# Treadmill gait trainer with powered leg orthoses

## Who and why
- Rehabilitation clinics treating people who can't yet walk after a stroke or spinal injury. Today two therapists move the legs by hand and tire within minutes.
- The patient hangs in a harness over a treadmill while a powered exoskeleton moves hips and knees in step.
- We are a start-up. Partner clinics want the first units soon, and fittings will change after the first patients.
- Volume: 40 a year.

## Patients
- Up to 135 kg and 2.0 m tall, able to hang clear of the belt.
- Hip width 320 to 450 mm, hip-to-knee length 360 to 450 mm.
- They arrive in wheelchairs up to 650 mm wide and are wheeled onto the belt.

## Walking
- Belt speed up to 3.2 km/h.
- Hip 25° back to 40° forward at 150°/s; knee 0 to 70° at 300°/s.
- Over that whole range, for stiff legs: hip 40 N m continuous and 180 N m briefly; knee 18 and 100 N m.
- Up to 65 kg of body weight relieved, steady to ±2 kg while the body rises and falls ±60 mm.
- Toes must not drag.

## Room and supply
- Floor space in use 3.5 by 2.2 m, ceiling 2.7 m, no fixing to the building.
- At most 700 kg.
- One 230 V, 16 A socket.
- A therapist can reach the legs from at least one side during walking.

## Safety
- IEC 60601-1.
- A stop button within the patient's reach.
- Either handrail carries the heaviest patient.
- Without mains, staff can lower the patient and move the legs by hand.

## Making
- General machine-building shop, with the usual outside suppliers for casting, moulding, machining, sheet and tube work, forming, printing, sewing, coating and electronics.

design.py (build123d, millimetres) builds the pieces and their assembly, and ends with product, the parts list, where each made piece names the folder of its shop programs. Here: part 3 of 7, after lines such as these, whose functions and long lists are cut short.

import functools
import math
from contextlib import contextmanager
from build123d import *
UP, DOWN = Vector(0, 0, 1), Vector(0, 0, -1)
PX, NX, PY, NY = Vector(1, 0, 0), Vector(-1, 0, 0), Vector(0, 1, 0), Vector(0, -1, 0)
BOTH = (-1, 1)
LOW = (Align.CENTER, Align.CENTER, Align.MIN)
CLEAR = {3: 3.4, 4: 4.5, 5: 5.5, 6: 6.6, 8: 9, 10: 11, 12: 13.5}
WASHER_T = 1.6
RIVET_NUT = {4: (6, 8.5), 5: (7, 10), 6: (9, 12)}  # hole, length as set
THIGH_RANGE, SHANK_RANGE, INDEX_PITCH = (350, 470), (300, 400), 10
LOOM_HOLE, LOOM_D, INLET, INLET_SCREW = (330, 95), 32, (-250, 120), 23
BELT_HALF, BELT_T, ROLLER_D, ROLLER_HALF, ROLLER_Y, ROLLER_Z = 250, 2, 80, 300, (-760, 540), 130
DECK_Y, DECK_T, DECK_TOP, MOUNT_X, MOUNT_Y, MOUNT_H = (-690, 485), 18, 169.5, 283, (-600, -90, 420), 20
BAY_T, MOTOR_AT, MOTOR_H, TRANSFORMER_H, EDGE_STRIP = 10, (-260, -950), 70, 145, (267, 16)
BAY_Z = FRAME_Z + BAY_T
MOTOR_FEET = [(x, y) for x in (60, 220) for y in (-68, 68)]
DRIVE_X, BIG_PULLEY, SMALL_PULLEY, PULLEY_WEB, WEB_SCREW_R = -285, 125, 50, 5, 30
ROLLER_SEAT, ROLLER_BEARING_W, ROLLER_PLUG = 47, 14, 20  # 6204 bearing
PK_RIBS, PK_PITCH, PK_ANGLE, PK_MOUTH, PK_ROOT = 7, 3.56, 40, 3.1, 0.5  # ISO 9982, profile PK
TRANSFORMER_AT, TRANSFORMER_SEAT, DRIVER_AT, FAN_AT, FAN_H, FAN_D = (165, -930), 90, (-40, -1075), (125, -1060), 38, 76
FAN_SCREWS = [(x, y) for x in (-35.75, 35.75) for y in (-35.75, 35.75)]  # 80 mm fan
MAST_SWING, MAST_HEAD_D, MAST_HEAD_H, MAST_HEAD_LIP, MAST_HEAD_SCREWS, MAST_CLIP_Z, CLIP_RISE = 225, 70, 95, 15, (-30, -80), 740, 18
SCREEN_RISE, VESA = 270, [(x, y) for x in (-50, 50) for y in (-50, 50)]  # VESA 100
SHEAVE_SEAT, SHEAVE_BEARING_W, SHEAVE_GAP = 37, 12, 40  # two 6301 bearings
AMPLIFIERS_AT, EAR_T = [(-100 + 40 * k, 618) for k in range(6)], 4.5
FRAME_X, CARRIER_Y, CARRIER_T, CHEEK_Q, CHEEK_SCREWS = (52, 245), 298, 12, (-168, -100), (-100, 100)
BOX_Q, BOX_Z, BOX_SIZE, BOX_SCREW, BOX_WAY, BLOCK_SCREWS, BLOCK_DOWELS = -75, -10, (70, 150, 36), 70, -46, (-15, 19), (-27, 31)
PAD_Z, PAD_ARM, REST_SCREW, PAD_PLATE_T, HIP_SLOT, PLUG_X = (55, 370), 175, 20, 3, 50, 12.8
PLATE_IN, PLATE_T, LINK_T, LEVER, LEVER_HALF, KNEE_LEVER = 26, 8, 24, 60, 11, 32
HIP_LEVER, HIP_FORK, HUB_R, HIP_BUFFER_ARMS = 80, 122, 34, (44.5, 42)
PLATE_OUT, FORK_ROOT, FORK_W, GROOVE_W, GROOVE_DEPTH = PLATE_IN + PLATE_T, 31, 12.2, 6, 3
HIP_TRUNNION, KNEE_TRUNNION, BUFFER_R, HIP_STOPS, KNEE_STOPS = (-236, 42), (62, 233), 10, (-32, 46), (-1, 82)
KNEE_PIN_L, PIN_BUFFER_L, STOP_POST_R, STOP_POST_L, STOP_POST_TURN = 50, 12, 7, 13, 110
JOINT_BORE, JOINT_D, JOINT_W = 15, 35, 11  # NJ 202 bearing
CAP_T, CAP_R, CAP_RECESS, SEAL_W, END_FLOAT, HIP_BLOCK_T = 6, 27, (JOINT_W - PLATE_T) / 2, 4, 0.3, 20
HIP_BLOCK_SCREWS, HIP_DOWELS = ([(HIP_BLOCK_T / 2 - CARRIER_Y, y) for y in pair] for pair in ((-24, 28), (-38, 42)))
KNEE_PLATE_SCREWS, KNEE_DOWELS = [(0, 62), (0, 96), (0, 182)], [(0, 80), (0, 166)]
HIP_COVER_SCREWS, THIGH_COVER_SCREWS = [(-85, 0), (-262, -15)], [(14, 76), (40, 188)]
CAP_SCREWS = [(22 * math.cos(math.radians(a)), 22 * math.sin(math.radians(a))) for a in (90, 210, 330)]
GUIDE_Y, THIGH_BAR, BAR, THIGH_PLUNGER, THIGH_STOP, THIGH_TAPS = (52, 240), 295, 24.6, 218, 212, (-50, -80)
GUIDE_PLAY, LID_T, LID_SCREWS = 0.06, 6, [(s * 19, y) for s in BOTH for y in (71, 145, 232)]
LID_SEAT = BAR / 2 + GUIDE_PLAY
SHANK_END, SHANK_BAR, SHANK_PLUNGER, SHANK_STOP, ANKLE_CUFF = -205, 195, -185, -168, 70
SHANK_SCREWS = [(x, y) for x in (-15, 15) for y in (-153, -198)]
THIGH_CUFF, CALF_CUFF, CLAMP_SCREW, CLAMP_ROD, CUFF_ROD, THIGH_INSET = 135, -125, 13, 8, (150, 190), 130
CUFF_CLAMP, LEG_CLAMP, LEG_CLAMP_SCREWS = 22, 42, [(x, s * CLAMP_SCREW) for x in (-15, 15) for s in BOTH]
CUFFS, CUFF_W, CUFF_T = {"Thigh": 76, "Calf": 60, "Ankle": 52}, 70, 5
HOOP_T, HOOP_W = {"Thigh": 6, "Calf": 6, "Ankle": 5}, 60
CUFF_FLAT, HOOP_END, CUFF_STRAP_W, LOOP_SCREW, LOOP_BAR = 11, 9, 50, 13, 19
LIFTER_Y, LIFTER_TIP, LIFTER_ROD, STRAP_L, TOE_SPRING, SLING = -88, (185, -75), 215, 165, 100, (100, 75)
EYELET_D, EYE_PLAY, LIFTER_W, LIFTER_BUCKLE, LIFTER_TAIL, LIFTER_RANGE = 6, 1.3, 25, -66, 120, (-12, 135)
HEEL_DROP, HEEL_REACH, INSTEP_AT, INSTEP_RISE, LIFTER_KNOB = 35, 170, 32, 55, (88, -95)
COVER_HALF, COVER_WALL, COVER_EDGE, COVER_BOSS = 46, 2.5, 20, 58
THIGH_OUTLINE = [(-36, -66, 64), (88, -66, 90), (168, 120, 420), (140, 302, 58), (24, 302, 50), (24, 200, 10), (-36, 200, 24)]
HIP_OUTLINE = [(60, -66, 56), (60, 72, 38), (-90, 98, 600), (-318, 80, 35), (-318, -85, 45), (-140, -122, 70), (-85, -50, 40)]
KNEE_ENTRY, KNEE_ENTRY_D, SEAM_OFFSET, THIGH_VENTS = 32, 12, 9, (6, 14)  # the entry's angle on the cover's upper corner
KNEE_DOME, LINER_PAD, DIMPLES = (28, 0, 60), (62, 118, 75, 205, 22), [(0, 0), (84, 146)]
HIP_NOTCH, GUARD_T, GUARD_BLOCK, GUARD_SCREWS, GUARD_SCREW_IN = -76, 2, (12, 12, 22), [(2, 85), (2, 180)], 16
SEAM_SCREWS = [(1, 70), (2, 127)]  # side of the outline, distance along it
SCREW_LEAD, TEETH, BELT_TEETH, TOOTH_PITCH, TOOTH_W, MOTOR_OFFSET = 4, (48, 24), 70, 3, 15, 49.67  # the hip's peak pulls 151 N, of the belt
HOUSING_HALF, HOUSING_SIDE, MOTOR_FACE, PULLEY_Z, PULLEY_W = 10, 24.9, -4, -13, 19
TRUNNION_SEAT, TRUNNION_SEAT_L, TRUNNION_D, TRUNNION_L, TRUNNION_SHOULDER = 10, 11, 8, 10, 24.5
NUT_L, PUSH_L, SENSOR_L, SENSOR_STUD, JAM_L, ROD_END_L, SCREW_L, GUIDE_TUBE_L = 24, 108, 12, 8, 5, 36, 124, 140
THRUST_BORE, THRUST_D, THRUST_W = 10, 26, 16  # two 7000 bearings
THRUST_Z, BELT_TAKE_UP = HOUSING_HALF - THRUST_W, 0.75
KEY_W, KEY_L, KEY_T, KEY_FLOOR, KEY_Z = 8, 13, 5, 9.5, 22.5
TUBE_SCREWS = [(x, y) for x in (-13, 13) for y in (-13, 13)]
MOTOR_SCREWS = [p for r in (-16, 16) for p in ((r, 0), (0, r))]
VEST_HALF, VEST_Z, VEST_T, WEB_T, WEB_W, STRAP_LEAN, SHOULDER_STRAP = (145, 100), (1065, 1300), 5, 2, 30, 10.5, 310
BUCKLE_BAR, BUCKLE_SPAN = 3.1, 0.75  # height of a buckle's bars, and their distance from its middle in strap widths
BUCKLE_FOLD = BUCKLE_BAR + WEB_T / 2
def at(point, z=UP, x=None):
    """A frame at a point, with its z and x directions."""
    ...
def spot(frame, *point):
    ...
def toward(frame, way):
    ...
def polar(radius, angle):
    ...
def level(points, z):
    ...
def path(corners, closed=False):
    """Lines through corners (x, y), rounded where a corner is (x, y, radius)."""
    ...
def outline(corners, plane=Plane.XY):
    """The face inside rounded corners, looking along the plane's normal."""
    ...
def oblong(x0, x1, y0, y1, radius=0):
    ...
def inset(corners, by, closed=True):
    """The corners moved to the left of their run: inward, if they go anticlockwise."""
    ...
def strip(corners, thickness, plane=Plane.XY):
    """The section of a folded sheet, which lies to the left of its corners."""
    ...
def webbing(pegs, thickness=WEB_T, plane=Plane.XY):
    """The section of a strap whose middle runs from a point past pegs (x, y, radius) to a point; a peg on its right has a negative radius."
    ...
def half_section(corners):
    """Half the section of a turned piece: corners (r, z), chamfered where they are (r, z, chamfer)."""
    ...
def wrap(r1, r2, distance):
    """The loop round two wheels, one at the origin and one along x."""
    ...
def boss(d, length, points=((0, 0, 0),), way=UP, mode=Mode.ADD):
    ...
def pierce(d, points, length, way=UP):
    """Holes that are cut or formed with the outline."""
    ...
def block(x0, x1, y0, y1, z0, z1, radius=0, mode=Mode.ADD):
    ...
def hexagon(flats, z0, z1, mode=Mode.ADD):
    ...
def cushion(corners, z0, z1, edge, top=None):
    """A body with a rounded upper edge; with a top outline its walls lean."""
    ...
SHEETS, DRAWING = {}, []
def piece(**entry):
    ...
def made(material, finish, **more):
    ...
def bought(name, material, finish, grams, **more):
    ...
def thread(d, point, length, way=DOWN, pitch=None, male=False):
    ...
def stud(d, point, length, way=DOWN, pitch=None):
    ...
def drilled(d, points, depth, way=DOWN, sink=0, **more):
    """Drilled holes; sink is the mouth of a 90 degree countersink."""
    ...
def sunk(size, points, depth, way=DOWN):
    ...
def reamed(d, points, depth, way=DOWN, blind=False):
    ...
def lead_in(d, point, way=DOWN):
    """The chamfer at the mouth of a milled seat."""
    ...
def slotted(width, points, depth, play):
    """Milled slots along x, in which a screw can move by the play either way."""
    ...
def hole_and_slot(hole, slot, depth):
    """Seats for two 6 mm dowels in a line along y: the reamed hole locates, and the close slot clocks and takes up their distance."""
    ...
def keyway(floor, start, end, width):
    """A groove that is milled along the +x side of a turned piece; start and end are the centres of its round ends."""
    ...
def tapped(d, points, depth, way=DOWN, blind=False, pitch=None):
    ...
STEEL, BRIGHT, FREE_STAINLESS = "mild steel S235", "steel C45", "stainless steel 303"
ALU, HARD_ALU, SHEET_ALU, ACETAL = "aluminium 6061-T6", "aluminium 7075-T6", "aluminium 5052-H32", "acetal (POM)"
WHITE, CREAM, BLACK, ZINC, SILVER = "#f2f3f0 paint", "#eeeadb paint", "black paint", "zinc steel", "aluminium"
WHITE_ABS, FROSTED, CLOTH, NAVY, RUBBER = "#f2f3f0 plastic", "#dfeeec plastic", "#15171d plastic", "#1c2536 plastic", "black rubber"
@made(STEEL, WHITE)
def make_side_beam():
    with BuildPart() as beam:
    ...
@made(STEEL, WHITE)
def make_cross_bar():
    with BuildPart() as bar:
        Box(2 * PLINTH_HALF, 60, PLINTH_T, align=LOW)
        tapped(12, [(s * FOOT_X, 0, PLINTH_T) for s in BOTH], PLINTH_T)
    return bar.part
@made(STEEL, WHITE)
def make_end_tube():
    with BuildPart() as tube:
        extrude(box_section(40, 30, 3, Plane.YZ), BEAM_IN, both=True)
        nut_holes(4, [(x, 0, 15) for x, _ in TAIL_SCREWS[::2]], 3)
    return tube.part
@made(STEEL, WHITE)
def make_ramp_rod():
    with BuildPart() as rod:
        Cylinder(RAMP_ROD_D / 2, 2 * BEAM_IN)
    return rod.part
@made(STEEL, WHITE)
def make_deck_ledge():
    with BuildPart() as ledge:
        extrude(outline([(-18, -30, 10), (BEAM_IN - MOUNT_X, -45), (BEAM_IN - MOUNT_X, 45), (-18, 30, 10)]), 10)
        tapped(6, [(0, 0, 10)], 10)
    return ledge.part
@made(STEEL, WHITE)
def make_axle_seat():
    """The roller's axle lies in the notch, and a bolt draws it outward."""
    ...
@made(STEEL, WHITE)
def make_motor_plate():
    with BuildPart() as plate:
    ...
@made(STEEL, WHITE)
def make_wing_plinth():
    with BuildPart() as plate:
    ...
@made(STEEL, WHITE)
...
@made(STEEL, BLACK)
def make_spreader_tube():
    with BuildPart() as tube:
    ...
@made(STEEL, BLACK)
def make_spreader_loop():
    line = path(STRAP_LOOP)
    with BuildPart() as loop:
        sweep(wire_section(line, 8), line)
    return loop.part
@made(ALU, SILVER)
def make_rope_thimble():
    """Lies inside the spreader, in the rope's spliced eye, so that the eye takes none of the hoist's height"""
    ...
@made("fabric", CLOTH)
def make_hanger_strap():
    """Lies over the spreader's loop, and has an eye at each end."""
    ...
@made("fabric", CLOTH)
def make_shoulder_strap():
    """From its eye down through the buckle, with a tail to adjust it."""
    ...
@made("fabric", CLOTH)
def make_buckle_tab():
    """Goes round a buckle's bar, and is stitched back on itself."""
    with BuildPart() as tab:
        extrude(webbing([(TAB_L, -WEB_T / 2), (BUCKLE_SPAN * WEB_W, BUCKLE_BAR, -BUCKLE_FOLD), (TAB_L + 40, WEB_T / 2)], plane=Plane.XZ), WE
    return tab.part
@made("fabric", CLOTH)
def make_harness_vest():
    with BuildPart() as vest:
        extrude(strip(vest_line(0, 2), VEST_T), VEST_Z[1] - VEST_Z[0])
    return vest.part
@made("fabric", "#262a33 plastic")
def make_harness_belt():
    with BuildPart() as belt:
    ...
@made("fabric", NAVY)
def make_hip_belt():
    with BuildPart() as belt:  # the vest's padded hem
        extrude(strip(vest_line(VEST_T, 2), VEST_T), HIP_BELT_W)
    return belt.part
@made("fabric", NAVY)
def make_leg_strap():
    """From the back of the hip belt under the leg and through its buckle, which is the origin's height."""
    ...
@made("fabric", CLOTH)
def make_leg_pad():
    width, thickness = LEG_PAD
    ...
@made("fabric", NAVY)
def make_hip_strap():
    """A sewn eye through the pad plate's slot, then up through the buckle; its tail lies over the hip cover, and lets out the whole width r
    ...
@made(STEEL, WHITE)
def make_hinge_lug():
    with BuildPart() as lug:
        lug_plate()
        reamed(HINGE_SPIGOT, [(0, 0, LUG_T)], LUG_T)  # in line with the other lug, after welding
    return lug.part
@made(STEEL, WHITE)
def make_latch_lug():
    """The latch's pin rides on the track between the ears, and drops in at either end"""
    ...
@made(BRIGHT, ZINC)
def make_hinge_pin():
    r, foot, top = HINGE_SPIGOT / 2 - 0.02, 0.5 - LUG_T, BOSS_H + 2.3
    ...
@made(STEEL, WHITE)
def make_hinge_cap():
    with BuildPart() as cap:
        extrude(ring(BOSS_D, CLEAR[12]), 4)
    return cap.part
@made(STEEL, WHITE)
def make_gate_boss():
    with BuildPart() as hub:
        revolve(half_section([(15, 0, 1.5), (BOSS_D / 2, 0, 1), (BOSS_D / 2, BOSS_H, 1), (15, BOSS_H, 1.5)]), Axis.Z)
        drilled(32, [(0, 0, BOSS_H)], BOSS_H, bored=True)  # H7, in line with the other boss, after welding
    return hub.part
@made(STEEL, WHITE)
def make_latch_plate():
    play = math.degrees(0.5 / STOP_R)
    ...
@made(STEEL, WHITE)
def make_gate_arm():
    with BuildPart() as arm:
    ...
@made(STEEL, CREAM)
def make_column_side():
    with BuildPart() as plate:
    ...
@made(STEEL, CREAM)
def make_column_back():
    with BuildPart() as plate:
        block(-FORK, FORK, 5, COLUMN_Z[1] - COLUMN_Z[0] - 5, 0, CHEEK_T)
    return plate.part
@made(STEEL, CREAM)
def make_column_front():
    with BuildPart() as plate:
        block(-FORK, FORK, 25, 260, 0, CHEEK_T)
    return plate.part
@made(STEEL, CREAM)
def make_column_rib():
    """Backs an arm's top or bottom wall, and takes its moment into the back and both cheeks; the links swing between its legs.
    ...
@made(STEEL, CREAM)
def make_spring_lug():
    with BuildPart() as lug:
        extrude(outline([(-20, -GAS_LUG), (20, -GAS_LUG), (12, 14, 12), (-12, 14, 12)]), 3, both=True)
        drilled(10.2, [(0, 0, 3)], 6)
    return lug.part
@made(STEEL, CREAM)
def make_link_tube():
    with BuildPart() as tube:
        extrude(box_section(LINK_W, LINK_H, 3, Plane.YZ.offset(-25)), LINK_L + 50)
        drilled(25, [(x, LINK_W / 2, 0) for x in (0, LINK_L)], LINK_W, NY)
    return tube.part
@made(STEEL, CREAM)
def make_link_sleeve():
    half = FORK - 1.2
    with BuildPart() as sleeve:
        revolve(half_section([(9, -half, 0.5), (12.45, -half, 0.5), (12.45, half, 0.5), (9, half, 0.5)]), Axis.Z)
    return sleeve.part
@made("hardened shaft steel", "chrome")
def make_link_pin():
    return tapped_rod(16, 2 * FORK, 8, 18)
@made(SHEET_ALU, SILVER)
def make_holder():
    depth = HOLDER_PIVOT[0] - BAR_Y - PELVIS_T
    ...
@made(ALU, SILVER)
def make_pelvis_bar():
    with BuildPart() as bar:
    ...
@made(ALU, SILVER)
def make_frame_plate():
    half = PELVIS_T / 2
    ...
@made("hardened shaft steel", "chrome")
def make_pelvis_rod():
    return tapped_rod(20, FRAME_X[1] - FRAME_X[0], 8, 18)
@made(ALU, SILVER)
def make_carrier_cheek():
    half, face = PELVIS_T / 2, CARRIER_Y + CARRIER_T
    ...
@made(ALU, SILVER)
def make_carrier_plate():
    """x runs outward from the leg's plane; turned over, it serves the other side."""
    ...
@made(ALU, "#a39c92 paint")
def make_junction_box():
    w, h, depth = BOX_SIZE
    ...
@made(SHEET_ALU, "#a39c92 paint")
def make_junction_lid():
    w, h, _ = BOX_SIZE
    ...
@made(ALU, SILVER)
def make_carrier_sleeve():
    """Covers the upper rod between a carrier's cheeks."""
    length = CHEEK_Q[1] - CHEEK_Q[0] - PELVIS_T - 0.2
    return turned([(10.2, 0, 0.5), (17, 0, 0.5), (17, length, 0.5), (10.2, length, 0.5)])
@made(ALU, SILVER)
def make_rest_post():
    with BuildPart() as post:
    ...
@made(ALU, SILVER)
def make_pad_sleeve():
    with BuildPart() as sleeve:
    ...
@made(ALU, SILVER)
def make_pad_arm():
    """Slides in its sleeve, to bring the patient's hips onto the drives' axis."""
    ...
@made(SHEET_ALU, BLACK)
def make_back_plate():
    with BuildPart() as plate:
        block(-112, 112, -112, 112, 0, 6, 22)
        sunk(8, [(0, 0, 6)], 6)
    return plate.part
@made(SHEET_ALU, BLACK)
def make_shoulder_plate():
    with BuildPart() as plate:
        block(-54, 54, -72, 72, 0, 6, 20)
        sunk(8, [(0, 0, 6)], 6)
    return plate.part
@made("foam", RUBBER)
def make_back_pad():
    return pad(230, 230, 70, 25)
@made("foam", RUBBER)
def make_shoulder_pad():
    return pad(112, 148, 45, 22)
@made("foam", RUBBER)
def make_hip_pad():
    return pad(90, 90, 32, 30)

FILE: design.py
@made(STEEL, BLACK)
def make_pad_plate():
    """Backs the hip pad; the harness's hip strap goes through its slot."""
    side = [(43, -43, 28), (43, 30, 20), (24, HIP_SLOT + 11, 6)]
    with BuildPart() as plate:
        extrude(outline(side + [(-x, *rest) for x, *rest in side[::-1]]), PAD_PLATE_T)
        block(-WEB_W / 2 - 3, WEB_W / 2 + 3, HIP_SLOT - 3, HIP_SLOT + 3, 0, PAD_PLATE_T, 2, Mode.SUBTRACT)
        sunk(3, level(CAP_SCREWS, PAD_PLATE_T), PAD_PLATE_T)
    return plate.part


# ---------------------------------------------------------------- actuator
@made(ALU, SILVER)
def make_drive_housing():
    h, w, end = HOUSING_HALF, HOUSING_SIDE, 71.5
    with BuildPart() as housing:
        extrude(outline([(-20, -w, 4), (24, -w), (end, -20, 18), (end, 20, 18), (24, w), (-20, w, 4)], Plane.XY.offset(-h)), h + MOTOR_FACE)
        block(-20, 20, -w, w, -h, h, 4)
        pierce(THRUST_D, [(0, 0, h)], THRUST_W, DOWN)
        lead_in(THRUST_D, (0, 0, h))
        drilled(21, [(0, 0, THRUST_Z)], h + THRUST_Z)
        drilled(17, [(MOTOR_OFFSET, 0, MOTOR_FACE)], 6)
        slotted(3.4, [(MOTOR_OFFSET + x, y, MOTOR_FACE) for x, y in MOTOR_SCREWS], 6, BELT_TAKE_UP)  # the motor is drawn out to tension the belt
        tapped(4, level(TUBE_SCREWS, h), 10, DOWN, True)
        reamed(TRUNNION_SEAT, [(0, w, 0)], 2 * w, NY)  # both pins' seats in one line
    return housing.part


@made("alloy steel 42CrMo4", "blackened steel")
def make_trunnion_pin():
    """Pressed into the housing, H7/s7, and shut in between the thrust bearing and the flange of its bush"""
    seat, journal = TRUNNION_SEAT / 2 + 0.015, TRUNNION_D / 2
    with BuildPart() as pin:
        revolve(half_section([(0, -TRUNNION_SEAT_L), (seat, -TRUNNION_SEAT_L, 0.5), (seat, 0), (journal, 0), (journal, TRUNNION_L, 0.5), (0, TRUNNION_L)]), Axis.Z)
        fillet(pin.edges().filter_by(GeomType.CIRCLE).filter_by_position(Axis.Z, -0.1, 0.1).sort_by(SortBy.RADIUS)[0], 0.5)
    return pin.part

# Floor, ends and width of the slot in which the key runs, and of its seat
GUIDE_SLOT = (11, NUT_L + KEY_Z - 4, GUIDE_TUBE_L + 1, KEY_W)
KEY_SEAT = (KEY_FLOOR, KEY_Z - (KEY_L - KEY_W) / 2, KEY_Z + (KEY_L - KEY_W) / 2, KEY_W)


@made(ALU, SILVER)
def make_guide_tube():
    with BuildPart() as tube:  # reamed, hard anodised and greased
        revolve(half_section([(12, 0), (23, 0, 0.3), (23, 4, 0.3), (14.5, 4), (14.5, GUIDE_TUBE_L, 0.5), (12, GUIDE_TUBE_L, 0.5)]), Axis.Z)
        keyway(*GUIDE_SLOT)
        drilled(CLEAR[4], TUBE_SCREWS, 4, UP)
    return tube.part


@made(FREE_STAINLESS, "stainless steel")
def make_push_tube():
    with BuildPart() as tube:
        revolve(half_section([(0, 0), (11.95, 0, 0.5), (11.95, 32, 1), (9, 32), (9, PUSH_L, 1), (0, PUSH_L)]), Axis.Z)
        drilled(13, [(0, 0, 0)], PUSH_L - SENSOR_STUD, UP, flat=True)
        drilled(19, [(0, 0, 0)], 15, UP, flat=True)
        tapped(20, [(0, 0, 0)], 12, UP, pitch=1)
        tapped(8, [(0, 0, PUSH_L)], SENSOR_STUD)
        keyway(*KEY_SEAT)
        tapped(3, [(KEY_FLOOR, 0, KEY_Z)], 3.5, NX)
    return tube.part


@made("phosphor bronze", "bronze")
def make_guide_key():
    """Takes the screw's torque to the guide tube, so that none passes the force sensor."""
    with BuildPart() as key:
        with BuildSketch():
            SlotOverall(KEY_L - 0.06, KEY_W - 0.06)
        extrude(amount=KEY_T)
        sunk(3, [(0, 0, KEY_T)], KEY_T)
    return key.part


# ---------------------------------------------------------------- legs
def knee_lever(along, side):
    return tuple(polar(along, KNEE_LEVER) + polar(LEVER_HALF, KNEE_LEVER + side * 90))[:2]


# Each joint meets a buffer just past each end of its range. The ball nut then has 5 mm of its run in hand: more than the buffer can give.
# The hip's two buffers meet its lever, above the hub; the knee's ride on the rod end's pin, and meet posts on a lever of 56.
HIP_BUFFERS = [Vector(arm, s * (LEVER_HALF + BUFFER_R)).rotate(Axis.Z, HIP_LEVER + end) for s, arm, end in zip(BOTH, HIP_BUFFER_ARMS, HIP_STOPS)]
KNEE_POSTS = [(PX * LEVER + polar(BUFFER_R + STOP_POST_R, -s * STOP_POST_TURN)).rotate(Axis.Z, KNEE_LEVER - end) for s, end in zip(BOTH, KNEE_STOPS)]


def clamp_screws(y):
    return [(x, y + rise) for x, rise in LEG_CLAMP_SCREWS]


def side_plate_holes(trunnion, fixing, cover):
    seat = JOINT_D - 0.03  # NJ 202 bearing, P7
    pierce(seat - 0.4, [(0, 0)], PLATE_T)
    drilled(seat, [(0, 0, PLATE_T)], PLATE_T, bored=True)
    lead_in(seat, (0, 0, PLATE_T))
    lead_in(seat, (0, 0, 0), UP)
    reamed(10, level([trunnion], PLATE_T), PLATE_T)
    drilled(CLEAR[6], level(fixing, PLATE_T), PLATE_T)
    tapped(3, level(CAP_SCREWS, PLATE_T), PLATE_T)
    tapped(4, level(cover, PLATE_T), PLATE_T)


@made(HARD_ALU, SILVER)
def make_hip_plate():
    with BuildPart() as plate:
        extrude(outline([(16, -31, 30), (54, 12, 10), (54, 31, 10), (-176, 31, 40), (-220, 58, 20), (-CARRIER_Y + 0.5, 58, 4), (-CARRIER_Y + 0.5, -48, 4),
                         (-250, -48, 30), (-200, -31, 40)]), PLATE_T)
        block(-235, -105, -15, 11, 0, PLATE_T, 12.5, Mode.SUBTRACT)
        side_plate_holes(HIP_TRUNNION, HIP_BLOCK_SCREWS + HIP_BUFFERS, HIP_COVER_SCREWS)
        reamed(8, level(HIP_DOWELS, PLATE_T), PLATE_T)
    return plate.part


@made(ALU, SILVER)
def make_hip_block():
    t = HIP_BLOCK_T
    with BuildPart() as spacer:
        block(-PLATE_IN, PLATE_IN, -48, 52, 0, t)
        tapped(8, [(0, y, t) for y in BLOCK_SCREWS], t)
        reamed(5.98, [(0, y, t) for y in BLOCK_DOWELS], t)
        reamed(7.98, [(PLATE_IN, y, t / 2) for _, y in HIP_DOWELS], 2 * PLATE_IN, NX)
        for s in BOTH:
            tapped(6, [(s * PLATE_IN, y, t / 2) for _, y in HIP_BLOCK_SCREWS], 14, PX * -s, True)
    return spacer.part


@made(BRIGHT, ZINC)
def make_buffer_post():
    return tapped_rod(12, 2 * PLATE_IN, 6, 14)


@made(BRIGHT, ZINC)
def make_stop_post():
    """Short, so that the shank passes between a pair."""
    with BuildPart() as post:
        revolve(half_section([(0, 0), (STOP_POST_R, 0, 0.3), (STOP_POST_R, STOP_POST_L, 0.5), (0, STOP_POST_L)]), Axis.Z)
        tapped(6, [(0, 0, 0)], STOP_POST_L, UP)
    return post.part


@made(HARD_ALU, SILVER)
def make_knee_plate():
    with BuildPart() as plate:
        extrude(outline([(-27, -17, 27), (16, -60, 10), (32, -60, 8), (48, 44, 20), (26, 140, 60), (82, 229, 14), (58, 255, 14), (22, 194, 10), (-20, 194, 12), (-27, 27, 100)]), PLATE_T)
        side_plate_holes(KNEE_TRUNNION, KNEE_PLATE_SCREWS + KNEE_POSTS, THIGH_COVER_SCREWS)
        hole_and_slot(*level(KNEE_DOWELS, PLATE_T), PLATE_T)
        tapped(5, level(clamp_screws(THIGH_CUFF), PLATE_T), PLATE_T)
    return plate.part


AXLE_END = PLATE_OUT + CAP_RECESS - 0.5


@made(FREE_STAINLESS, "stainless steel")
def make_joint_axle():
    """Pressed into its link up to the collar."""
    end, shoulder, half = AXLE_END, PLATE_IN - CAP_RECESS - END_FLOAT / 2, LINK_T / 2
    with BuildPart() as axle:
        revolve(half_section([(0, -end), (7.5, -end, 0.5), (7.5, -shoulder), (8.9, -shoulder, 0.3), (8.9, -half - 1), (9.02, -half), (9.02, half), (11.5, half),
                              (11.5, half + 4, 0.5), (9, half + 4), (9, shoulder, 0.3), (7.5, shoulder), (7.5, end, 0.5), (0, end)]), Axis.Z)
        drilled(9, [(0, 0, end)], 10, flat=True)  # takes the potentiometer's coupling
    return axle.part


@made(ALU, SILVER)
def make_bearing_cap():
    """Centres on the bearing's outer ring, and takes its thrust."""
    seat, floor = JOINT_D / 2 + 0.03, CAP_RECESS + 1
    with BuildPart() as cap:
        revolve(half_section([(4.6, floor), (14.5, floor), (14.5, CAP_RECESS), (seat, CAP_RECESS), (seat, 0, 0.3), (CAP_R, 0), (CAP_R, CAP_T, 1), (4.6, CAP_T)]), Axis.Z)
        tapped(10, [(0, 0, CAP_T)], CAP_T - floor, pitch=0.75)
        sunk(3, level(CAP_SCREWS, CAP_T), CAP_T)
    return cap.part


def lever_eye(angle, fork):
    """The fork for the rod end, its pin holes, and the seat of the axle; fork is the way that the fork's root faces."""
    pin, half = polar(LEVER, angle), LINK_T / 2
    with Locations(Rot(0, 0, fork) * Pos(FORK_ROOT + 30, 0)):
        Box(60, 140, FORK_W, mode=Mode.SUBTRACT)
    reamed(18, [(0, 0, half)], LINK_T)
    reamed(7.98, level([pin], half), LINK_T)  # holds the pin


# Face, middle and length of the grooves in which the stop screws run
THIGH_GROOVE = (-BAR / 2, THIGH_STOP - sum(THIGH_RANGE) / 2, THIGH_RANGE[1] - THIGH_RANGE[0] + 5)
SHANK_GROOVE = (-10, SHANK_STOP + sum(SHANK_RANGE) / 2, SHANK_RANGE[1] - SHANK_RANGE[0] + 4)


def stop_groove(x, y, length):
    with BuildSketch(Plane.YZ.offset(x)) as groove:
        with Locations((y, 0)):
            SlotOverall(length, GROOVE_W)
    extrude(groove.sketch, GROOVE_DEPTH, mode=Mode.SUBTRACT)


@made(HARD_ALU, SILVER)
def make_thigh_bar():
    """The hip's lever and the inner member of the thigh. Its round hub turns within 5 of both buffers, and keeps fingers from the lever."""
    w, (short, long) = BAR / 2, THIGH_RANGE
    with BuildPart() as bar:
        with BuildSketch() as plan:
            Circle(HUB_R)
            add(outline(oblong(-w, w, -THIGH_BAR, 0, 2)))
            add(outline(oblong(0, LEVER + 13, -LEVER_HALF, LEVER_HALF, 10)), rotation=HIP_LEVER)
            fillet([v for v in plan.vertices() if abs(Vector(v).length - HUB_R) < 0.01 and abs(v.Y) > w], 8)
        extrude(amount=LINK_T / 2, both=True)
        stop_groove(*THIGH_GROOVE)
        lever_eye(HIP_LEVER, HIP_FORK)
        drilled(6.1, [(0, THIGH_PLUNGER - length, LINK_T / 2) for length in range(short, long + 1, INDEX_PITCH)], LINK_T)
        tapped(5, [(w, y, 0) for y in THIGH_TAPS], 6, NX, True)
    return bar.part


@made(ALU, SILVER)
def make_thigh_guide():
    """The outer member of the thigh, a milled channel; y runs up from the knee, z forward."""
    half = LINK_T / 2 + GUIDE_PLAY
    wall = PLATE_IN - half
    with BuildPart() as guide:
        block(-PLATE_IN, PLATE_IN, *GUIDE_Y, -18, LID_SEAT)
        block(-half, half, *GUIDE_Y, -LID_SEAT, LID_SEAT, mode=Mode.SUBTRACT)
        tapped(4, level(LID_SCREWS, LID_SEAT), 10, DOWN, True)
        tapped(5, [(0, THIGH_STOP, -18)], 18 - LID_SEAT, UP)
        for s in BOTH:
            tapped(6, [(s * PLATE_IN, y, 0) for _, y in KNEE_PLATE_SCREWS], wall, NX * s)
            reamed(5.98, [(s * PLATE_IN, y, 0) for _, y in KNEE_DOWELS], wall, NX * s)
            tapped(12, [(s * PLATE_IN, THIGH_PLUNGER, 0)], wall, NX * s, pitch=1.5)
    return guide.part


@made(ALU, SILVER)
def make_guide_lid():
    with BuildPart() as lid:
        block(0.5 - PLATE_IN, PLATE_IN - 0.5, *GUIDE_Y, 0, LID_T, 2)
        sunk(4, level(LID_SCREWS, LID_T), LID_T)
    return lid.part


@made(HARD_ALU, SILVER)
def make_shank_link():
    """The knee's lever and the forked outer member of the shank."""
    tip = lambda side: (*knee_lever(LEVER + 13, side), 11)
    with BuildPart() as link:
        extrude(outline([(-20, SHANK_END, 2), (-10.1, SHANK_END, 1), (-10.1, -44, 9), (10.1, -44, 9), (10.1, SHANK_END, 1), (20, SHANK_END, 2),
                         (20, -12, 12), tip(-1), tip(1), (*knee_lever(23, 1), 15), (-20, 19, 20)]), LINK_T / 2, both=True)  # the waist clears the force sensor
        lever_eye(KNEE_LEVER, KNEE_LEVER)
        tapped(4, level(SHANK_SCREWS, LINK_T / 2), LINK_T)
        tapped(5, level([(s * 15, LIFTER_Y) for s in BOTH] + clamp_screws(CALF_CUFF), LINK_T / 2), LINK_T)
        tapped(4, [(-20, SHANK_STOP, 0)], 10, PX)
    return link.part


@made(ALU, SILVER)
def make_shank_plate():
    with BuildPart() as plate:
        block(-22, 22, SHANK_END, CALF_CUFF + 21, 0, 6, 4)
        drilled(CLEAR[4], level(SHANK_SCREWS, 6), 6)
        drilled(CLEAR[5], level(clamp_screws(CALF_CUFF), 6), 6)
        tapped(12, [(0, SHANK_PLUNGER, 6)], 6, pitch=1.5)
    return plate.part


@made(ALU, SILVER)
def make_shank_bar():
    """The inner member of the shank; its origin is the patient's ankle."""
    (short, long), half, low = SHANK_RANGE, LINK_T / 2 - 0.1, ANKLE_CUFF - 20
    side = [(LEG_CLAMP / 2, low, 3), (LEG_CLAMP / 2, low + 39, 3), (10, low + 39, 5.5), (10, low + SHANK_BAR, 3)]
    with BuildPart() as bar:
        extrude(outline(side + [(-x, *rest) for x, *rest in side[::-1]]), half, both=True)
        stop_groove(*SHANK_GROOVE)
        drilled(6.1, [(0, SHANK_PLUNGER + length, half) for length in range(short, long + 1, INDEX_PITCH)], 2 * half)
        tapped(5, level(clamp_screws(ANKLE_CUFF), half), 2 * half)
    return bar.part


def rod_clamp(length, holes):
    with BuildPart() as clamp:
        block(-length / 2, length / 2, -20, 20, 0, 20, 3)
        pierce(9.5, level(holes, 20), 9, DOWN)
        drilled(CLEAR[5], level(holes, 11), 11)
        drilled(12, [(length / 2, 0, CLAMP_ROD)], length, NX)
        tapped(6, [(0, 0, 20)], 7)
        extrude(outline(oblong(-6.1, 6.1, CLAMP_ROD - 6.1, CLAMP_ROD + 6.1, 1.5), Plane.YZ), length / 2, both=True, mode=Mode.SUBTRACT)
    return clamp.part


@made(ALU, SILVER)
def make_cuff_clamp():
    return rod_clamp(CUFF_CLAMP, ears((0, 0), CLAMP_SCREW))


@made(ALU, SILVER)
def make_leg_clamp():
    return rod_clamp(LEG_CLAMP, LEG_CLAMP_SCREWS)


CUFF_ROD_LINE = [(CUFF_ROD[0], 0), (0, 0, 24), (0, CUFF_ROD[1])]


@made("alloy steel 42CrMo4", "chrome")
def make_cuff_rod():
    line = path(CUFF_ROD_LINE)
    with BuildPart() as rod:
        sweep(outline(oblong(-6, 6, -6, 6, 2), Plane.YZ.offset(CUFF_ROD[0])), line)
    return rod.part


def cuff_hoop(kind):
    """At the hip's peak the thigh's hoop has 160 MPa between its screws."""
    t = HOOP_T[kind]
    out = CUFFS[kind] + t
    with BuildPart() as hoop:
        extrude(strip([(HOOP_END, out), (-out, out, out - CUFF_FLAT), (-out, -out, out - CUFF_FLAT), (HOOP_END, -out)], t), HOOP_W / 2, both=True)
        tapped(5, [(-out, 0, s * CLAMP_SCREW) for s in BOTH], t, PX)
        tapped(4, [(0, out, s * LOOP_SCREW) for s in BOTH], t, NY)
    return hoop.part


def cuff_band(size):
    with BuildPart() as band:  # the padded liner, open at the front
        extrude(strip([(size, 8), *[(x * size, y * size, size - CUFF_FLAT) for x, y in ((1, 1), (-1, 1), (-1, -1), (1, -1))], (size, -8)], CUFF_T), CUFF_W / 2, both=True)
    return band.part


def cuff_strap(kind):
    """Hook-and-loop webbing: sewn to the liner, it crosses the front, goes through the loop and is pressed back on itself."""
    c, r, fold = CUFF_FLAT, CUFFS[kind] - CUFF_FLAT + WEB_T / 2, WEB_T + 0.2
    pegs = [(HOOP_END + 0.5, -c - r), (c, -c, r), (c, c, r), (LOOP_BAR, CUFFS[kind] + HOOP_T[kind] + 2, -2 - WEB_T / 2), (c, c, -r - fold), (c, -c, -r - fold),
            tuple(Vector(c, -c) + polar(r + fold, -60) + polar(8, -150))[:2]]
    with BuildPart() as strap:
        extrude(webbing(pegs), CUFF_STRAP_W / 2, both=True)
    return strap.part


@made(ALU, BLACK)
def make_thigh_hoop():
    return cuff_hoop("Thigh")


@made(ALU, BLACK)
def make_calf_hoop():
    return cuff_hoop("Calf")


@made(ALU, BLACK)
def make_ankle_hoop():
    return cuff_hoop("Ankle")


@made("fabric", CLOTH)
def make_thigh_band():
    return cuff_band(CUFFS["Thigh"])


@made("fabric", CLOTH)
def make_calf_band():
    return cuff_band(CUFFS["Calf"])


@made("fabric", CLOTH)
def make_ankle_band():
    return cuff_band(CUFFS["Ankle"])


@made("fabric", NAVY)
def make_thigh_strap():
    return cuff_strap("Thigh")


@made("fabric", NAVY)
def make_calf_strap():
    return cuff_strap("Calf")


@made("fabric", NAVY)
def make_ankle_strap():
    return cuff_strap("Ankle")


@made(ALU, SILVER)
def make_lifter_arm():
    x, y = LIFTER_TIP
    with BuildPart() as arm:
        extrude(outline([(-24, LIFTER_Y - 13, 4), (30, LIFTER_Y - 13, 20), (x - 35, LIFTER_Y - 28, 25), (x + 18, y - 2, 10), (x, y + 17, 10),
                         (x - 42, LIFTER_Y - 1, 15), (30, LIFTER_Y + 13, 20), (-24, LIFTER_Y + 13, 4)]), 4, both=True)
        drilled(CLEAR[5], [(s * 15, LIFTER_Y, 4) for s in BOTH], 8)
        drilled(CLEAR[6], [(x, y, 4)], 8)
        tapped(5, level([LIFTER_KNOB], 4), 8)
    return arm.part


@made(FREE_STAINLESS, "stainless steel")
def make_lifter_rod():
    return tapped_rod(14, LIFTER_ROD, 6, 14)


LIFTER_BARS = [(WEB_T / 2 + BUCKLE_BAR, LIFTER_BUCKLE + s * BUCKLE_SPAN * LIFTER_W) for s in (1, -1)]


@made("fabric", NAVY)
def make_lifter_tab():
    """A sewn loop round the rod and the buckle's upper bar."""
    x, y = LIFTER_BARS[0]
    with BuildPart() as tab:
        extrude(webbing([(x + 2, y + 12), (0, 0, 7.1 + WEB_T / 2), (x, y, BUCKLE_FOLD), (10, -12)]), LIFTER_W / 2, both=True)
    return tab.part


@made("fabric", NAVY)
def make_lifter_strap():
    """From the spring's eyelet through the buckle; its tail lets out enough for the longest shank."""
    x, y = LIFTER_BARS[1]
    with BuildPart() as strap:
        extrude(webbing([(0, -STRAP_L - 8), (x, y, -BUCKLE_FOLD), (x + 22, y - LIFTER_TAIL)]), LIFTER_W / 2, both=True)
        pierce(EYELET_D, [(-5, -STRAP_L, 0)], 10, PX)
    return strap.part


@made("fabric", CLOTH)
def make_foot_sling():
    half, depth = SLING[0] / 2 + WEB_T / 2, SLING[1]
    with BuildPart() as sling:
        extrude(strip([(-half, 8), (-half, -depth, 25), (half, -depth, 25), (half, 8)], WEB_T), WEB_W / 2, both=True)
        pierce(EYELET_D, [(-half, 0, 0)], 2 * half, PX)
    return sling.part


@made("fabric", CLOTH)
def make_heel_strap():
    half = SLING[0] / 2 + 1.5 * WEB_T
    with BuildPart() as strap:
        extrude(strip([(-half, WEB_W / 2), (-half, -HEEL_REACH, 45), (half, -HEEL_REACH, 45), (half, WEB_W / 2)], WEB_T), LIFTER_W / 2, both=True)
    return strap.part


@made("fabric", CLOTH)
def make_instep_strap():
    half = SLING[0] / 2 + 2.5 * WEB_T
    with BuildPart() as strap:
        extrude(strip([(half, -LIFTER_W / 2), (half, INSTEP_RISE, 42), (-half, INSTEP_RISE, 42), (-half, -LIFTER_W / 2)], WEB_T), WEB_W / 2, both=True)
    return strap.part


# ---------------------------------------------------------------- covers
def seam_frame(corners, side, along):
    """On a cover's rim: z points out of it, y across the seam."""
    a, b = (Vector(*corners[k][:2]) for k in (side, side + 1))
    run = (b - a).normalized()
    return at(a + run * along, run.cross(UP), run)


def knee_entry(z):
    """The seat of the cable's grommet, on the thigh liner's upper front corner."""
    radius = THIGH_OUTLINE[3][2]
    return at(Vector(*inset(THIGH_OUTLINE, radius)[3][:2], z) + polar(radius + 0.2, KNEE_ENTRY), polar(1, KNEE_ENTRY))


def dome(x, y, radius, wall):
    """The round boss over a joint."""
    top, r = COVER_BOSS - wall, radius - wall
    with BuildPart() as body:
        revolve(outline([(0, 20), (r, 20), (r, top - 3, 13 - wall), (r / 3, top, 150), (0, top)], Plane.XZ), Axis.Z)
    return Pos(x, y) * body.part


def thigh_cover(outer, hand):
    wall, lift = COVER_WALL, COVER_HALF - PLATE_OUT
    hump, height = (oblong(-30, 74, THIGH_CUFF - 30, THIGH_CUFF + 30, 16), COVER_BOSS) if outer else (oblong(*LINER_PAD), COVER_HALF + 4)
    with BuildPart() as cover:
        for by, mode in ((0, Mode.ADD), (wall, Mode.SUBTRACT)):
            add(cushion(inset(THIGH_OUTLINE, by), 0.3 - by, COVER_HALF - by, COVER_EDGE - by), mode=mode)
            add(dome(*KNEE_DOME, by), mode=mode)
            add(cushion(inset(hump, by), 22, height - by, 11 - by), mode=mode)
        boss(14, lift - 1, level(THIGH_COVER_SCREWS, PLATE_OUT))
        pierce(9, level(THIGH_COVER_SCREWS, PLATE_OUT + 4), lift)
        pierce(CLEAR[4], level(THIGH_COVER_SCREWS, PLATE_OUT), lift)
        block(-60, 32, -80, 26, -1, LINK_T / 2 + 2, mode=Mode.SUBTRACT)  # the shank swings here
        block(-19.5, 19.5, 190, 260, -1, PLATE_IN + 1, mode=Mode.SUBTRACT)  # the guide
        for z in THIGH_VENTS:
            extrude(outline([(96, 290), (122, 277), (136, 291), (99, 312)], Plane.XY.offset(z)), 1.5, both=True, mode=Mode.SUBTRACT)
        for place in SEAM_SCREWS:
            frame = seam_frame(THIGH_OUTLINE, *place)
            pierce(CLEAR[4], [spot(frame, 0, 0, 1) + UP * SEAM_OFFSET], 5, toward(frame, DOWN))
        if outer:
            pierce(17, [(-45, THIGH_CUFF, PLATE_OUT + CLAMP_ROD)], 30, PX)
            pierce(16, [(0, THIGH_CUFF, COVER_HALF)], 20)
            for point, z in zip(DIMPLES, (COVER_BOSS - 1.2, COVER_HALF - 0.8)):  # the first marks the knee's axis
                pierce(16, level([point], z), 2)
        else:
            entry = knee_entry(SEAM_OFFSET)
            boss(KNEE_ENTRY_D + 5, 3, [entry.position], toward(entry, DOWN))
            pierce(KNEE_ENTRY_D + 4, [spot(entry, 0, 0, -3)], 2, toward(entry, DOWN))
            pierce(KNEE_ENTRY_D, [entry.position], 3, toward(entry, DOWN))
        if hand < 0:
            mirror(about=Plane.XY, mode=Mode.REPLACE)
    return cover.part


@made("PA12", CREAM)
def make_right_thigh_cover():
    return thigh_cover(True, 1)


@made("PA12", CREAM)
def make_left_thigh_cover():
    return thigh_cover(True, -1)


@made("PA12", CREAM)
def make_right_thigh_liner():
    return thigh_cover(False, -1)


@made("PA12", CREAM)
def make_left_thigh_liner():
    return thigh_cover(False, 1)


@made(ALU, SILVER)
def make_seam_bridge():
    with BuildPart() as bridge:
        Box(10, 30, 5, align=LOW)
        tapped(4, level(ears((0, 0), 9), 5), 5)
    return bridge.part


def hip_cover(hand):
    lift, edge = COVER_HALF - PLATE_OUT, -PLATE_OUT - GUARD_T
    with BuildPart() as cover:
        for by, mode in ((0, Mode.ADD), (COVER_WALL, Mode.SUBTRACT)):
            add(cushion(inset(HIP_OUTLINE, by), edge - by, COVER_HALF - by, COVER_EDGE - by), mode=mode)
            add(dome(0, 0, 54, by), mode=mode)
        boss(14, lift - 1, level(HIP_COVER_SCREWS, PLATE_OUT))
        pierce(9, level(HIP_COVER_SCREWS, PLATE_OUT + 4), lift)
        pierce(CLEAR[4], level(HIP_COVER_SCREWS, PLATE_OUT), lift)
        for place in GUARD_SCREWS:
            frame = seam_frame(HIP_OUTLINE, *place)
            pierce(CLEAR[4], [frame.position + UP * (GUARD_SCREW_IN - PLATE_OUT)], COVER_WALL, toward(frame, DOWN))
        block(HIP_NOTCH, 80, -80, 0, edge - 1, 24, mode=Mode.SUBTRACT)  # open for the thigh, which stays 25 from both edges
        block(30, 80, 44.5, 55.5, edge - 1, -22, mode=Mode.SUBTRACT)  # and for the knee's cable
        if hand < 0:
            mirror(about=Plane.XY, mode=Mode.REPLACE)
    return cover.part


@made("PA12", CREAM)
def make_right_hip_cover():
    return hip_cover(1)


@made("PA12", CREAM)
def make_left_hip_cover():
    return hip_cover(-1)


GUARD_BLOCKS = [spot(seam_frame(HIP_OUTLINE, *place), 0, 0, -COVER_WALL - GUARD_BLOCK[0] / 2) for place in GUARD_SCREWS]


@made("ABS", "#eeeadb plastic")
def make_hip_guard():
    """Shuts the hip cover's inner side over belt, screw, lever and buffers; its cable slots are narrower than a finger"""
    half = GUARD_T / 2
    with BuildPart() as guard:
        extrude(outline(inset(HIP_OUTLINE, COVER_WALL + 1)), half, both=True)
        for x0, x1, y0, y1 in ((HIP_NOTCH, 80, -130, 0), (-135, -60, 50, 61), (-125, -95, 34, 44), (-330, -280, -51, 55), (-286, -267, -59.8, -44), (-240, -220, -64, -56)):
            block(x0, x1, y0, y1, -half, half, 3, Mode.SUBTRACT)
        for d, points in ((2 * CAP_R + 1, [(0, 0)]), (15, [HIP_TRUNNION]), (12, HIP_BUFFERS), (CLEAR[4], HIP_COVER_SCREWS + GUARD_BLOCKS)):
            pierce(d, level(points, -half), GUARD_T)
    return guard.part


@made(ALU, SILVER)
def make_guard_block():
    """Joins the guard to the top of the hip cover."""
    depth, width, length = GUARD_BLOCK
    with BuildPart() as corner:
        block(-depth, 0, -width / 2, width / 2, -GUARD_SCREW_IN, length - GUARD_SCREW_IN)
        tapped(4, [(0, 0, 0)], depth, NX)
        tapped(4, [(-depth / 2, 0, -GUARD_SCREW_IN)], 8, UP, True)
    return corner.part

# ---------------------------------------------------------------- standard parts
def standard(name, shape, *sizes, **entry):
    """One size of a family of bought parts."""
    def function():
        return shape(*sizes)

    function.__name__ = "make_" + name
    if name not in SHEETS:
        make = piece(**entry)(function)
        SHEETS[name] = SHEETS.pop(make.sheet["name"])
        make.sheet.update(name=name, make=make)
    return SHEETS[name]["make"]


CAP_HEAD = {3: (5.5, 2.5), 4: (7, 3), 5: (8.5, 4), 6: (10, 5), 8: (13, 6), 10: (16, 8), 12: (18, 10)}  # diameter, key
BUTTON_HEAD = {3: (5.7, 2), 4: (7.6, 2.5), 5: (9.5, 3), 6: (10.5, 4), 8: (14, 5)}
NUT_FLATS = {3: 5.5, 8: 13, 10: 16, 12: 18, 16: 24, 20: 30}


def screw_shape(d, length, head, key, top):
    with BuildPart() as screw:
        revolve(half_section([(0, -length), (d / 2, -length, 0.1 * d), *head, (0, top)]), Axis.Z)
        hexagon(key, top - 0.4 * d, top, Mode.SUBTRACT)
    return screw.part


def cap(d, length):
    r, key = CAP_HEAD[d][0] / 2, CAP_HEAD[d][1]
    return standard(f"Cap screw M{d}x{length}", screw_shape, d, length, [(d / 2, 0), (r, 0), (r, d, 0.1 * d)], key, d, bought=f"ISO4762 M{d}x{length}")


def button(d, length):
    r, key, top = BUTTON_HEAD[d][0] / 2, BUTTON_HEAD[d][1], 0.55 * d
    head = [(d / 2, 0), (r, 0), (r, 0.15 * top), (0.78 * r, 0.65 * top), (0.45 * r, top)]
    return standard(f"Button screw M{d}x{length}", screw_shape, d, length, head, key, top, bought=f"ISO7380 M{d}x{length}")


def flush(d, length):
    return standard(f"Countersunk screw M{d}x{length}", screw_shape, d, length, [(d / 2, -0.62 * d), (1.12 * d, 0)], BUTTON_HEAD[d][1], 0, bought=f"ISO10642 M{d}x{length}")


def grub(d, length):
    return standard(f"Set screw M{d}x{length}", screw_shape, d, length, [(d / 2, 0)], d / 2, 0, bought=f"ISO4026 M{d}x{length}")


def shoulder_shape(length):
    with BuildPart() as screw:  # the shoulder stands on z = 0, and is 0.25 over its nominal length
        revolve(half_section([(0, 0), (3.98, 0), (3.98, length + 0.25), (6.5, length + 0.25), (6.5, length + 5.75, 0.6), (0, length + 5.75)]), Axis.Z)
        stud(6, (0, 0, 0), 11)
        hexagon(4, length + 2.5, length + 6, Mode.SUBTRACT)
    return screw.part


def shoulder(length):
    return standard(f"Shoulder screw 8x{length}", shoulder_shape, length, bought=f"shoulder screw ISO 7379 8 x {length}, M6", material="steel 12.9", finish="blackened steel", grams=7 + 0.4 * length)


def nut_shape(d, height, crown):
    with BuildPart() as nut:
        hexagon(NUT_FLATS[d], 0, height)
        boss(0.9 * NUT_FLATS[d], height + crown)
        pierce(d, [(0, 0)], height + crown)
    return nut.part


def spacer(d, outer, length):
    corners = [(d / 2 + 0.1, 0), (outer / 2, 0), (outer / 2, length), (d / 2 + 0.1, length)]
    return standard(f"Spacer {d}x{length}", turned, corners, bought=f"spacer sleeve {d + 0.2} x {outer} x {length}", material="steel", finish=ZINC,
                    grams=round(0.006 * (outer**2 - d**2) * length))


def washer(d):
    bore, outer = {6: (3.2, 6), 8: (4.2, 8)}[d]
    return standard(f"Washer M{d}", turned, [(bore, 0), (outer, 0), (outer, WASHER_T), (bore, WASHER_T)], bought=f"ISO7089 M{d}")


def lock_nut(d):
    return standard(f"Lock nut M{d}", nut_shape, d, {3: 2.4, 8: 6.8, 10: 8.4, 12: 10.8}[d], max(1.6, 0.3 * d), bought=f"ISO10511 M{d}")


def thin_nut(d, pitch):
    return standard(f"Thin nut M{d}", nut_shape, d, d / 2, 0, bought=f"ISO4035 M{d}x{pitch}")


def full_nut(d):
    return standard(f"Nut M{d}", nut_shape, d, 0.9 * d, 0, bought=f"ISO4032 M{d}")


def rivet_nut_shape(d):
    hole, length = RIVET_NUT[d]
    r, neck = hole / 2, length - d - 0.5
    with BuildPart() as nut:
        revolve(half_section([(d / 2, -length), (r, -length), (r, -0.5), (r + 0.5, 0), (d / 2 + 0.3, 0), (d / 2 + 0.3, -neck), (d / 2, -neck)]), Axis.Z)
        thread(d, (0, 0, -neck), length - neck)
    return nut.part


def rivet_nut(d):
    return standard(f"Rivet nut M{d}", rivet_nut_shape, d, bought=f"blind rivet nut M{d}, reduced head, sheet 0.5-3, steel, as set", material="zinc steel", finish=ZINC,
                    grams=round(d**3 / 75, 1))


def turned(corners):
    with BuildPart() as part:
        revolve(half_section(corners), Axis.Z)
    return part.part


def dowel(d, length):
    return standard(f"Dowel {d}x{length}", turned, [(0, 0), (d / 2, 0, 0.5), (d / 2, length, 0.5), (0, length)], bought=f"ISO2338 {d}x{length}")


def spring_pin(length):
    corners = [(1.8, 0), (3.03, 0, 0.8), (3.03, length, 0.8), (1.8, length)]
    return standard(f"Spring pin 6x{length}", turned, corners, bought=f"slotted spring pin ISO 8752 6 x {length}", material="spring steel", finish="blackened steel",
                    grams=round(0.13 * length))


def bush(d, outer, length):
    """The flange's underside lies on z = 0."""
    r, flange = d / 2 + 0.03, {8: 7.5, 12: 10, 16: 12, 30: 18.5}[d]
    corners = [(r, 1 - length), (outer / 2, 1 - length, 0.3), (outer / 2, 0), (flange, 0), (flange, 1), (r, 1)]
    return standard(f"Flanged bush {d}", turned, corners, bought=f"flanged composite bush {d} x {outer} x {length}", material="bronze", finish="bronze",
                    grams=round(0.007 * (outer**2 - d**2) * length, 1))


def plain_bush(d, outer, length):
    corners = [(d / 2 + 0.03, 0), (outer / 2, 0, 0.3), (outer / 2, length, 0.3), (d / 2 + 0.03, length)]
    return standard(f"Plain bush {d}x{length}", turned, corners, bought=f"wrapped PTFE-lined bush {d} x {outer} x {length}", material="bronze", finish="bronze",
                    grams=round(0.006 * (outer**2 - d**2) * length, 1))


ANGULAR = "matched pair of angular contact ball bearings {}, 10 x 26 x 16, 30 degrees, sealed, 7.9 kN static thrust"
JOINT_BEARING = ("NJ202", JOINT_BORE, JOINT_D, JOINT_W, "cylindrical roller bearing {}, 15 x 35 x 11, greased, 10.4 kN static")  # the hip's peak gives 5.7
SHEAVE_BEARING = (6301, 12, SHEAVE_SEAT, SHEAVE_BEARING_W, "deep groove ball bearing {}, 12 x 37 x 12, sealed, 4.2 kN static")
ROLLER_BEARING = (6204, 20, ROLLER_SEAT, ROLLER_BEARING_W, "deep groove ball bearing {} C3, 20 x 47 x 14, sealed, 6.6 kN static")


def bearing(number, d, outer, width, kind="BEARING {}"):
    """Inner and outer ring."""
    a, b = d / 2 + 0.16 * (outer - d), outer / 2 - 0.14 * (outer - d)
    rings = {"inner": [(d / 2, 0), (a, 0), (a, width), (d / 2, width)],
             "outer": [(a + 0.05, 0.3), (b, 0.3), (b, 0), (outer / 2, 0), (outer / 2, width), (b, width), (b, width - 0.3), (a + 0.05, width - 0.3)]}
    return [standard(f"Bearing {number} {side} ring", turned, corners, bought=kind.format(number), material="bearing steel", finish="bright steel") for side, corners in rings.items()]


def plug_shape(w, h, wall):
    with BuildPart() as plug:
        if h:
            block(-w / 2, w / 2, -h / 2, h / 2, 0, 5, 2 * wall)
            block(wall - w / 2, w / 2 - wall, wall - h / 2, h / 2 - wall, -12, 0, wall)
        else:
            boss(w, 5)
            boss(w - 2 * wall + 0.08, 12, way=DOWN)  # the ribs, as squeezed
        fillet(plug.faces().sort_by(Axis.Z)[-1].edges(), 3)
    return plug.part


def tube_plug(w, h, wall, finish="black plastic"):
    size = f"{w}x{h}" if h else f"{w}"
    return standard(f"Tube plug {size}", plug_shape, w, h, wall, bought=f"ribbed tube plug {size}, wall {wall}", material="LDPE", finish=finish, grams=round(w * (h or w) / 200))


def cased_shape(w, h, depth):
    with BuildPart() as case:
        block(-w / 2, w / 2, -h / 2, h / 2, 0, depth, 3)
        block(-10, 10, -h / 2 - 12, h / 2 + 12, 0, EAR_T, 3)
        block(4 - w / 2, w / 2 - 4, 6 - h / 2, h / 2 - 6, depth - 1.5, depth, 2, Mode.SUBTRACT)
        pierce(CLEAR[4], ears((0, 0), h / 2 + 6), EAR_T)
    return case.part


def cased(name, w, h, depth, grams, sold_as, finish="grey paint"):
    """A unit in a case with two ears."""
    return standard(name, cased_shape, w, h, depth, bought=sold_as, material="aluminium", finish=finish, grams=grams)


make_power_supply = cased("Power supply", 85, 280, 127, 3000, "enclosed power supply 230 V to 48 V 1200 W, 25 A, 37 A for 5 s, with fan and power factor correction", SILVER)
make_control_supply = cased("Control supply", 60, 140, 125, 1300, "power supply 230 V to 24 V 480 W, 20 A, with power factor correction, battery charger and changeover", SILVER)
make_battery = cased("Battery", 66, 140, 125, 2900, "sealed lead battery module 24 V 3.4 Ah, with 25 A fuse", BLACK)
make_fuse_block = cased("Fuse block", 50, 70, 60, 160, "fuse block with cover, two banks, six 58 V blade fuses: 30, 15, 25, 3, 2 and 2 A", BLACK)
make_brake_chopper = cased("Brake chopper", 40, 70, 100, 400, "brake chopper with resistor, opens at 54 V, 50 W, 800 W peak", SILVER)
make_safety_relay = cased("Safety relay", 23, 70, 100, 190, "two-channel safety relay 24 V, three force-guided outputs, monitored reset and feedback loop", "#e3b505 plastic")
make_mains_contactor = cased("Mains contactor", 36, 70, 85, 330, "two-pole contactor 230 V 25 A with mirror contact, coil 24 V with suppressor")
make_controller = cased("Controller", 60, 200, 110, 1400, "real-time controller with CAN and analogue inputs, 24 V 30 W")
make_contactor = cased("Contactor", 45, 70, 85, 550, "DC contactor 80 A with precharge resistor and mirror contact, coil 24 V with suppressor")
make_servo_amplifier = cased("Servo amplifier", 26, 90, 130, 420, "servo amplifier for brushed motors, 20 to 80 V, 25 A, 50 A peak, with safe stop 1", BLACK)
make_treadmill_driver = cased("Treadmill driver", 55, 180, 110, 1300, "four-quadrant DC motor driver with power factor correction, 230 V in, 180 V 8 A out, adjustable current limit", SILVER)
make_relief_keypad = cased("Relief keypad", 56, 90, 8, 70, "membrane keypad, four keys, 24 V", "#d9dcda plastic")
make_hoist_pendant = cased("Hoist pendant", 52, 150, 26, 160, "hoist hand control, up and down, in its holster, 24 V", "#e4e8e4 plastic")


@bought("emergency lowering switch, three-pole changeover 24 V 25 A, lever with spring return", "PC", "#c9ccc8 plastic", 140)
def make_lowering_switch():
    with BuildPart() as switch:
        add(cased_shape(34, 70, 6))
        boss(26, 22, way=DOWN)
        boss(20, 12)
        block(-5, 5, -30, 12, 10, 20, 4)
    return switch.part


@bought("levelling foot M12 x 30, base 60, 500 kg", "zinc steel", BLACK, 90)
def make_levelling_foot():
    with BuildPart() as foot:
        revolve(half_section([(0, 0), (30, 0), (30, 6), (10, 18), (0, 18)]), Axis.Z)
        hexagon(14, 18, 26)
        stud(12, (0, 0, 26), 30, UP)
    return foot.part


@bought("rubber buffer 25 x 20, M6 stud and M6 thread", "rubber on steel plates", RUBBER, 25)
def make_deck_mount():
    with BuildPart() as mount:
        boss(25, MOUNT_H)
        stud(6, (0, 0, 0), 10)
        tapped(6, [(0, 0, MOUNT_H)], 9)
    return mount.part


DRIVE_RUN = Vector(0, MOTOR_AT[1] - ROLLER_Y[0], BAY_Z + MOTOR_H - ROLLER_Z)


@bought("endless treadmill belt, PVC on polyester, 510 x 2857", "rubber", "#23282a plastic", 3400, flexible=True)
def make_walking_belt():
    r, distance = ROLLER_D / 2, ROLLER_Y[1] - ROLLER_Y[0]
    with BuildPart() as belt:
        extrude(Face(wrap(r + BELT_T, r + BELT_T, distance), [wrap(r, r, distance)]), BELT_HALF + 5, both=True)
    return belt.part


@bought("ribbed belt 7 PK 665", "rubber", RUBBER, 90, flexible=True)
def make_ribbed_belt():
    line, half = wrap(BIG_PULLEY / 2, SMALL_PULLEY / 2, DRIVE_RUN.length), PK_RIBS * PK_PITCH / 2
    section = [(2.5, half), (2.5, -half), (0, -half), *[corner for rib in pk_grooves(0, 2 * PK_ROOT) for corner in rib], (0, half)]
    with BuildPart() as belt:
        sweep(outline(section, Plane(line @ 0, (line % 0).cross(UP), line % 0)), line)
    return belt.part


BELT_MOTOR = "DC gear motor 180 V 1 kW, 2200 rpm, 4:1, 17 N m, with encoder, slotted feet"

@bought(BELT_MOTOR, "steel", "#1f5f8f paint", 16800)
def make_belt_motor():
    with BuildPart() as motor:
        block(40, 240, -86, 86, 0, 8, 8)
        block(50, 230, -30, 30, 8, 30)
        for d, x0, x1 in ((116, 0, 80), (108, 80, 290), (60, 290, 325)):
            boss(d, x1 - x0, [(x0, 0, MOTOR_H)], PX)
        pierce(19.1, [(0, 0, MOTOR_H)], 40, PX)
        for x, y in MOTOR_FEET:  # the slots tension the ribbed belt
            block(x - 4.5, x + 4.5, y - 10, y + 10, 0, 8, 4.4, Mode.SUBTRACT)
    return motor.part


@bought(BELT_MOTOR, "steel", "bright steel", 210)
def make_belt_motor_shaft():
    with BuildPart() as shaft:
        boss(18.98, 95, [(0, 0, -39.9)])
        block(0, 12, -2.98, 2.98, 12, 52)
    return shaft.part


@bought("cooling fan 80 x 80 x 38, 230 V 12 W, 45 m3/h, with its finger guard", "aluminium", BLACK, 340)
def make_cooling_fan():
    with BuildPart() as fan:
        block(-40, 40, -40, 40, 0, FAN_H, 4)
        pierce(FAN_D, [(0, 0)], FAN_H)
        pierce(4.3, FAN_SCREWS, FAN_H)
        boss(44, FAN_H)
        for y in range(-30, 31, 10):
            block(-39, 39, y - 1, y + 1, 0, 2)
    return fan.part


@bought("toroidal isolating transformer 230 V to 230 V 3500 VA, 97 % efficient, potted, with inrush limiter and thermal fuse", "steel", BLACK, 23000)
def make_transformer():
    return turned([(4.5, 0), (88, 0, 6), (88, TRANSFORMER_H, 6), (20, TRANSFORMER_H, 3), (20, TRANSFORMER_SEAT), (4.5, TRANSFORMER_SEAT)])


@bought("medical power entry module, IEC C20 inlet socket with two-pole breaker switch, 230 V 16 A", "PA6", "black plastic", 60)
def make_mains_inlet():
    with BuildPart() as inlet:
        block(-28, 28, -34, 34, 0, 3, 4)
        block(-17.7, 17.7, -28.7, 28.7, -22, 0)
        block(-14.5, 14.5, -25, -4, -18, 3, 3, Mode.SUBTRACT)
        block(-11, 11, 8, 25, 3, 6, 1)
        pierce(CLEAR[3], [(s * INLET_SCREW, 0) for s in BOTH], 3)
    return inlet.part


@bought("earth ring terminal M6, 2.5 mm2", "copper", "bright steel", 2)
def make_earth_terminal():
    with BuildPart() as terminal:
        block(-6, 14, -6, 6, 0, 1, 5)
        boss(5, 10, [(8, 0, 3)], PX)
        pierce(6.4, [(0, 0)], 1)
    return terminal.part


def display_shape(w, h, depth):
    with BuildPart() as display:
        block(-0.3 * w, 0.3 * w, -0.36 * h, 0.36 * h, 0, depth / 2, 10)
        block(-w / 2, w / 2, -h / 2, h / 2, depth / 2, depth, 12)
        block(14 - w / 2, w / 2 - 14, 14 - h / 2, h / 2 - 14, depth - 2, depth, mode=Mode.SUBTRACT)
        tapped(4, VESA, 10, UP)  # VESA 100
    return display.part


@bought("patient monitor 28 inch, 230 V 35 W, VESA 100", "ABS", "black plastic", 4800)
def make_patient_screen():
    return display_shape(640, 380, 50)


@bought("snap clip for 16 mm conduit, one screw", "PA6", "black plastic", 4)
def make_conduit_clip():
    with BuildPart() as clip:
        block(-11, 11, -7, 7, 0, CLIP_RISE + 6)
        pierce(16, [(0, -7, CLIP_RISE)], 14, PY)
        block(-6, 6, -7, 7, 6, CLIP_RISE + 6, mode=Mode.SUBTRACT)
        pierce(CLEAR[3], [(0, 0)], 6)
    return clip.part


@bought("touch panel PC 13 inch, 24 V 40 W, VESA 100", "ABS", "dark grey plastic", 2200)
def make_operator_panel():
    return display_shape(200, 325, 34)


@bought("panel nut M16 x 1, 20 across flats, 3 high", "brass", "chrome", 4)
def make_panel_nut():
    with BuildPart() as nut:
        hexagon(20, 0, 3)
        pierce(16, [(0, 0)], 3)
        thread(16, (0, 0, 3), 3, DOWN, 1)
    return nut.part


@bought("circular connector M16, 12 pins of 3 A, socket with its keyed plug", "brass", "chrome", 45)
def make_connector():
    with BuildPart() as plug:
        revolve(half_section([(0, 0), (10, 0), (10, 3), (8, 3), (8, 8), (9.5, 8), (9.5, 22), (6.5, 34), (0, 34)]), Axis.Z)
        stud(16, (0, 0, 0), 10, pitch=1)
    return plug.part
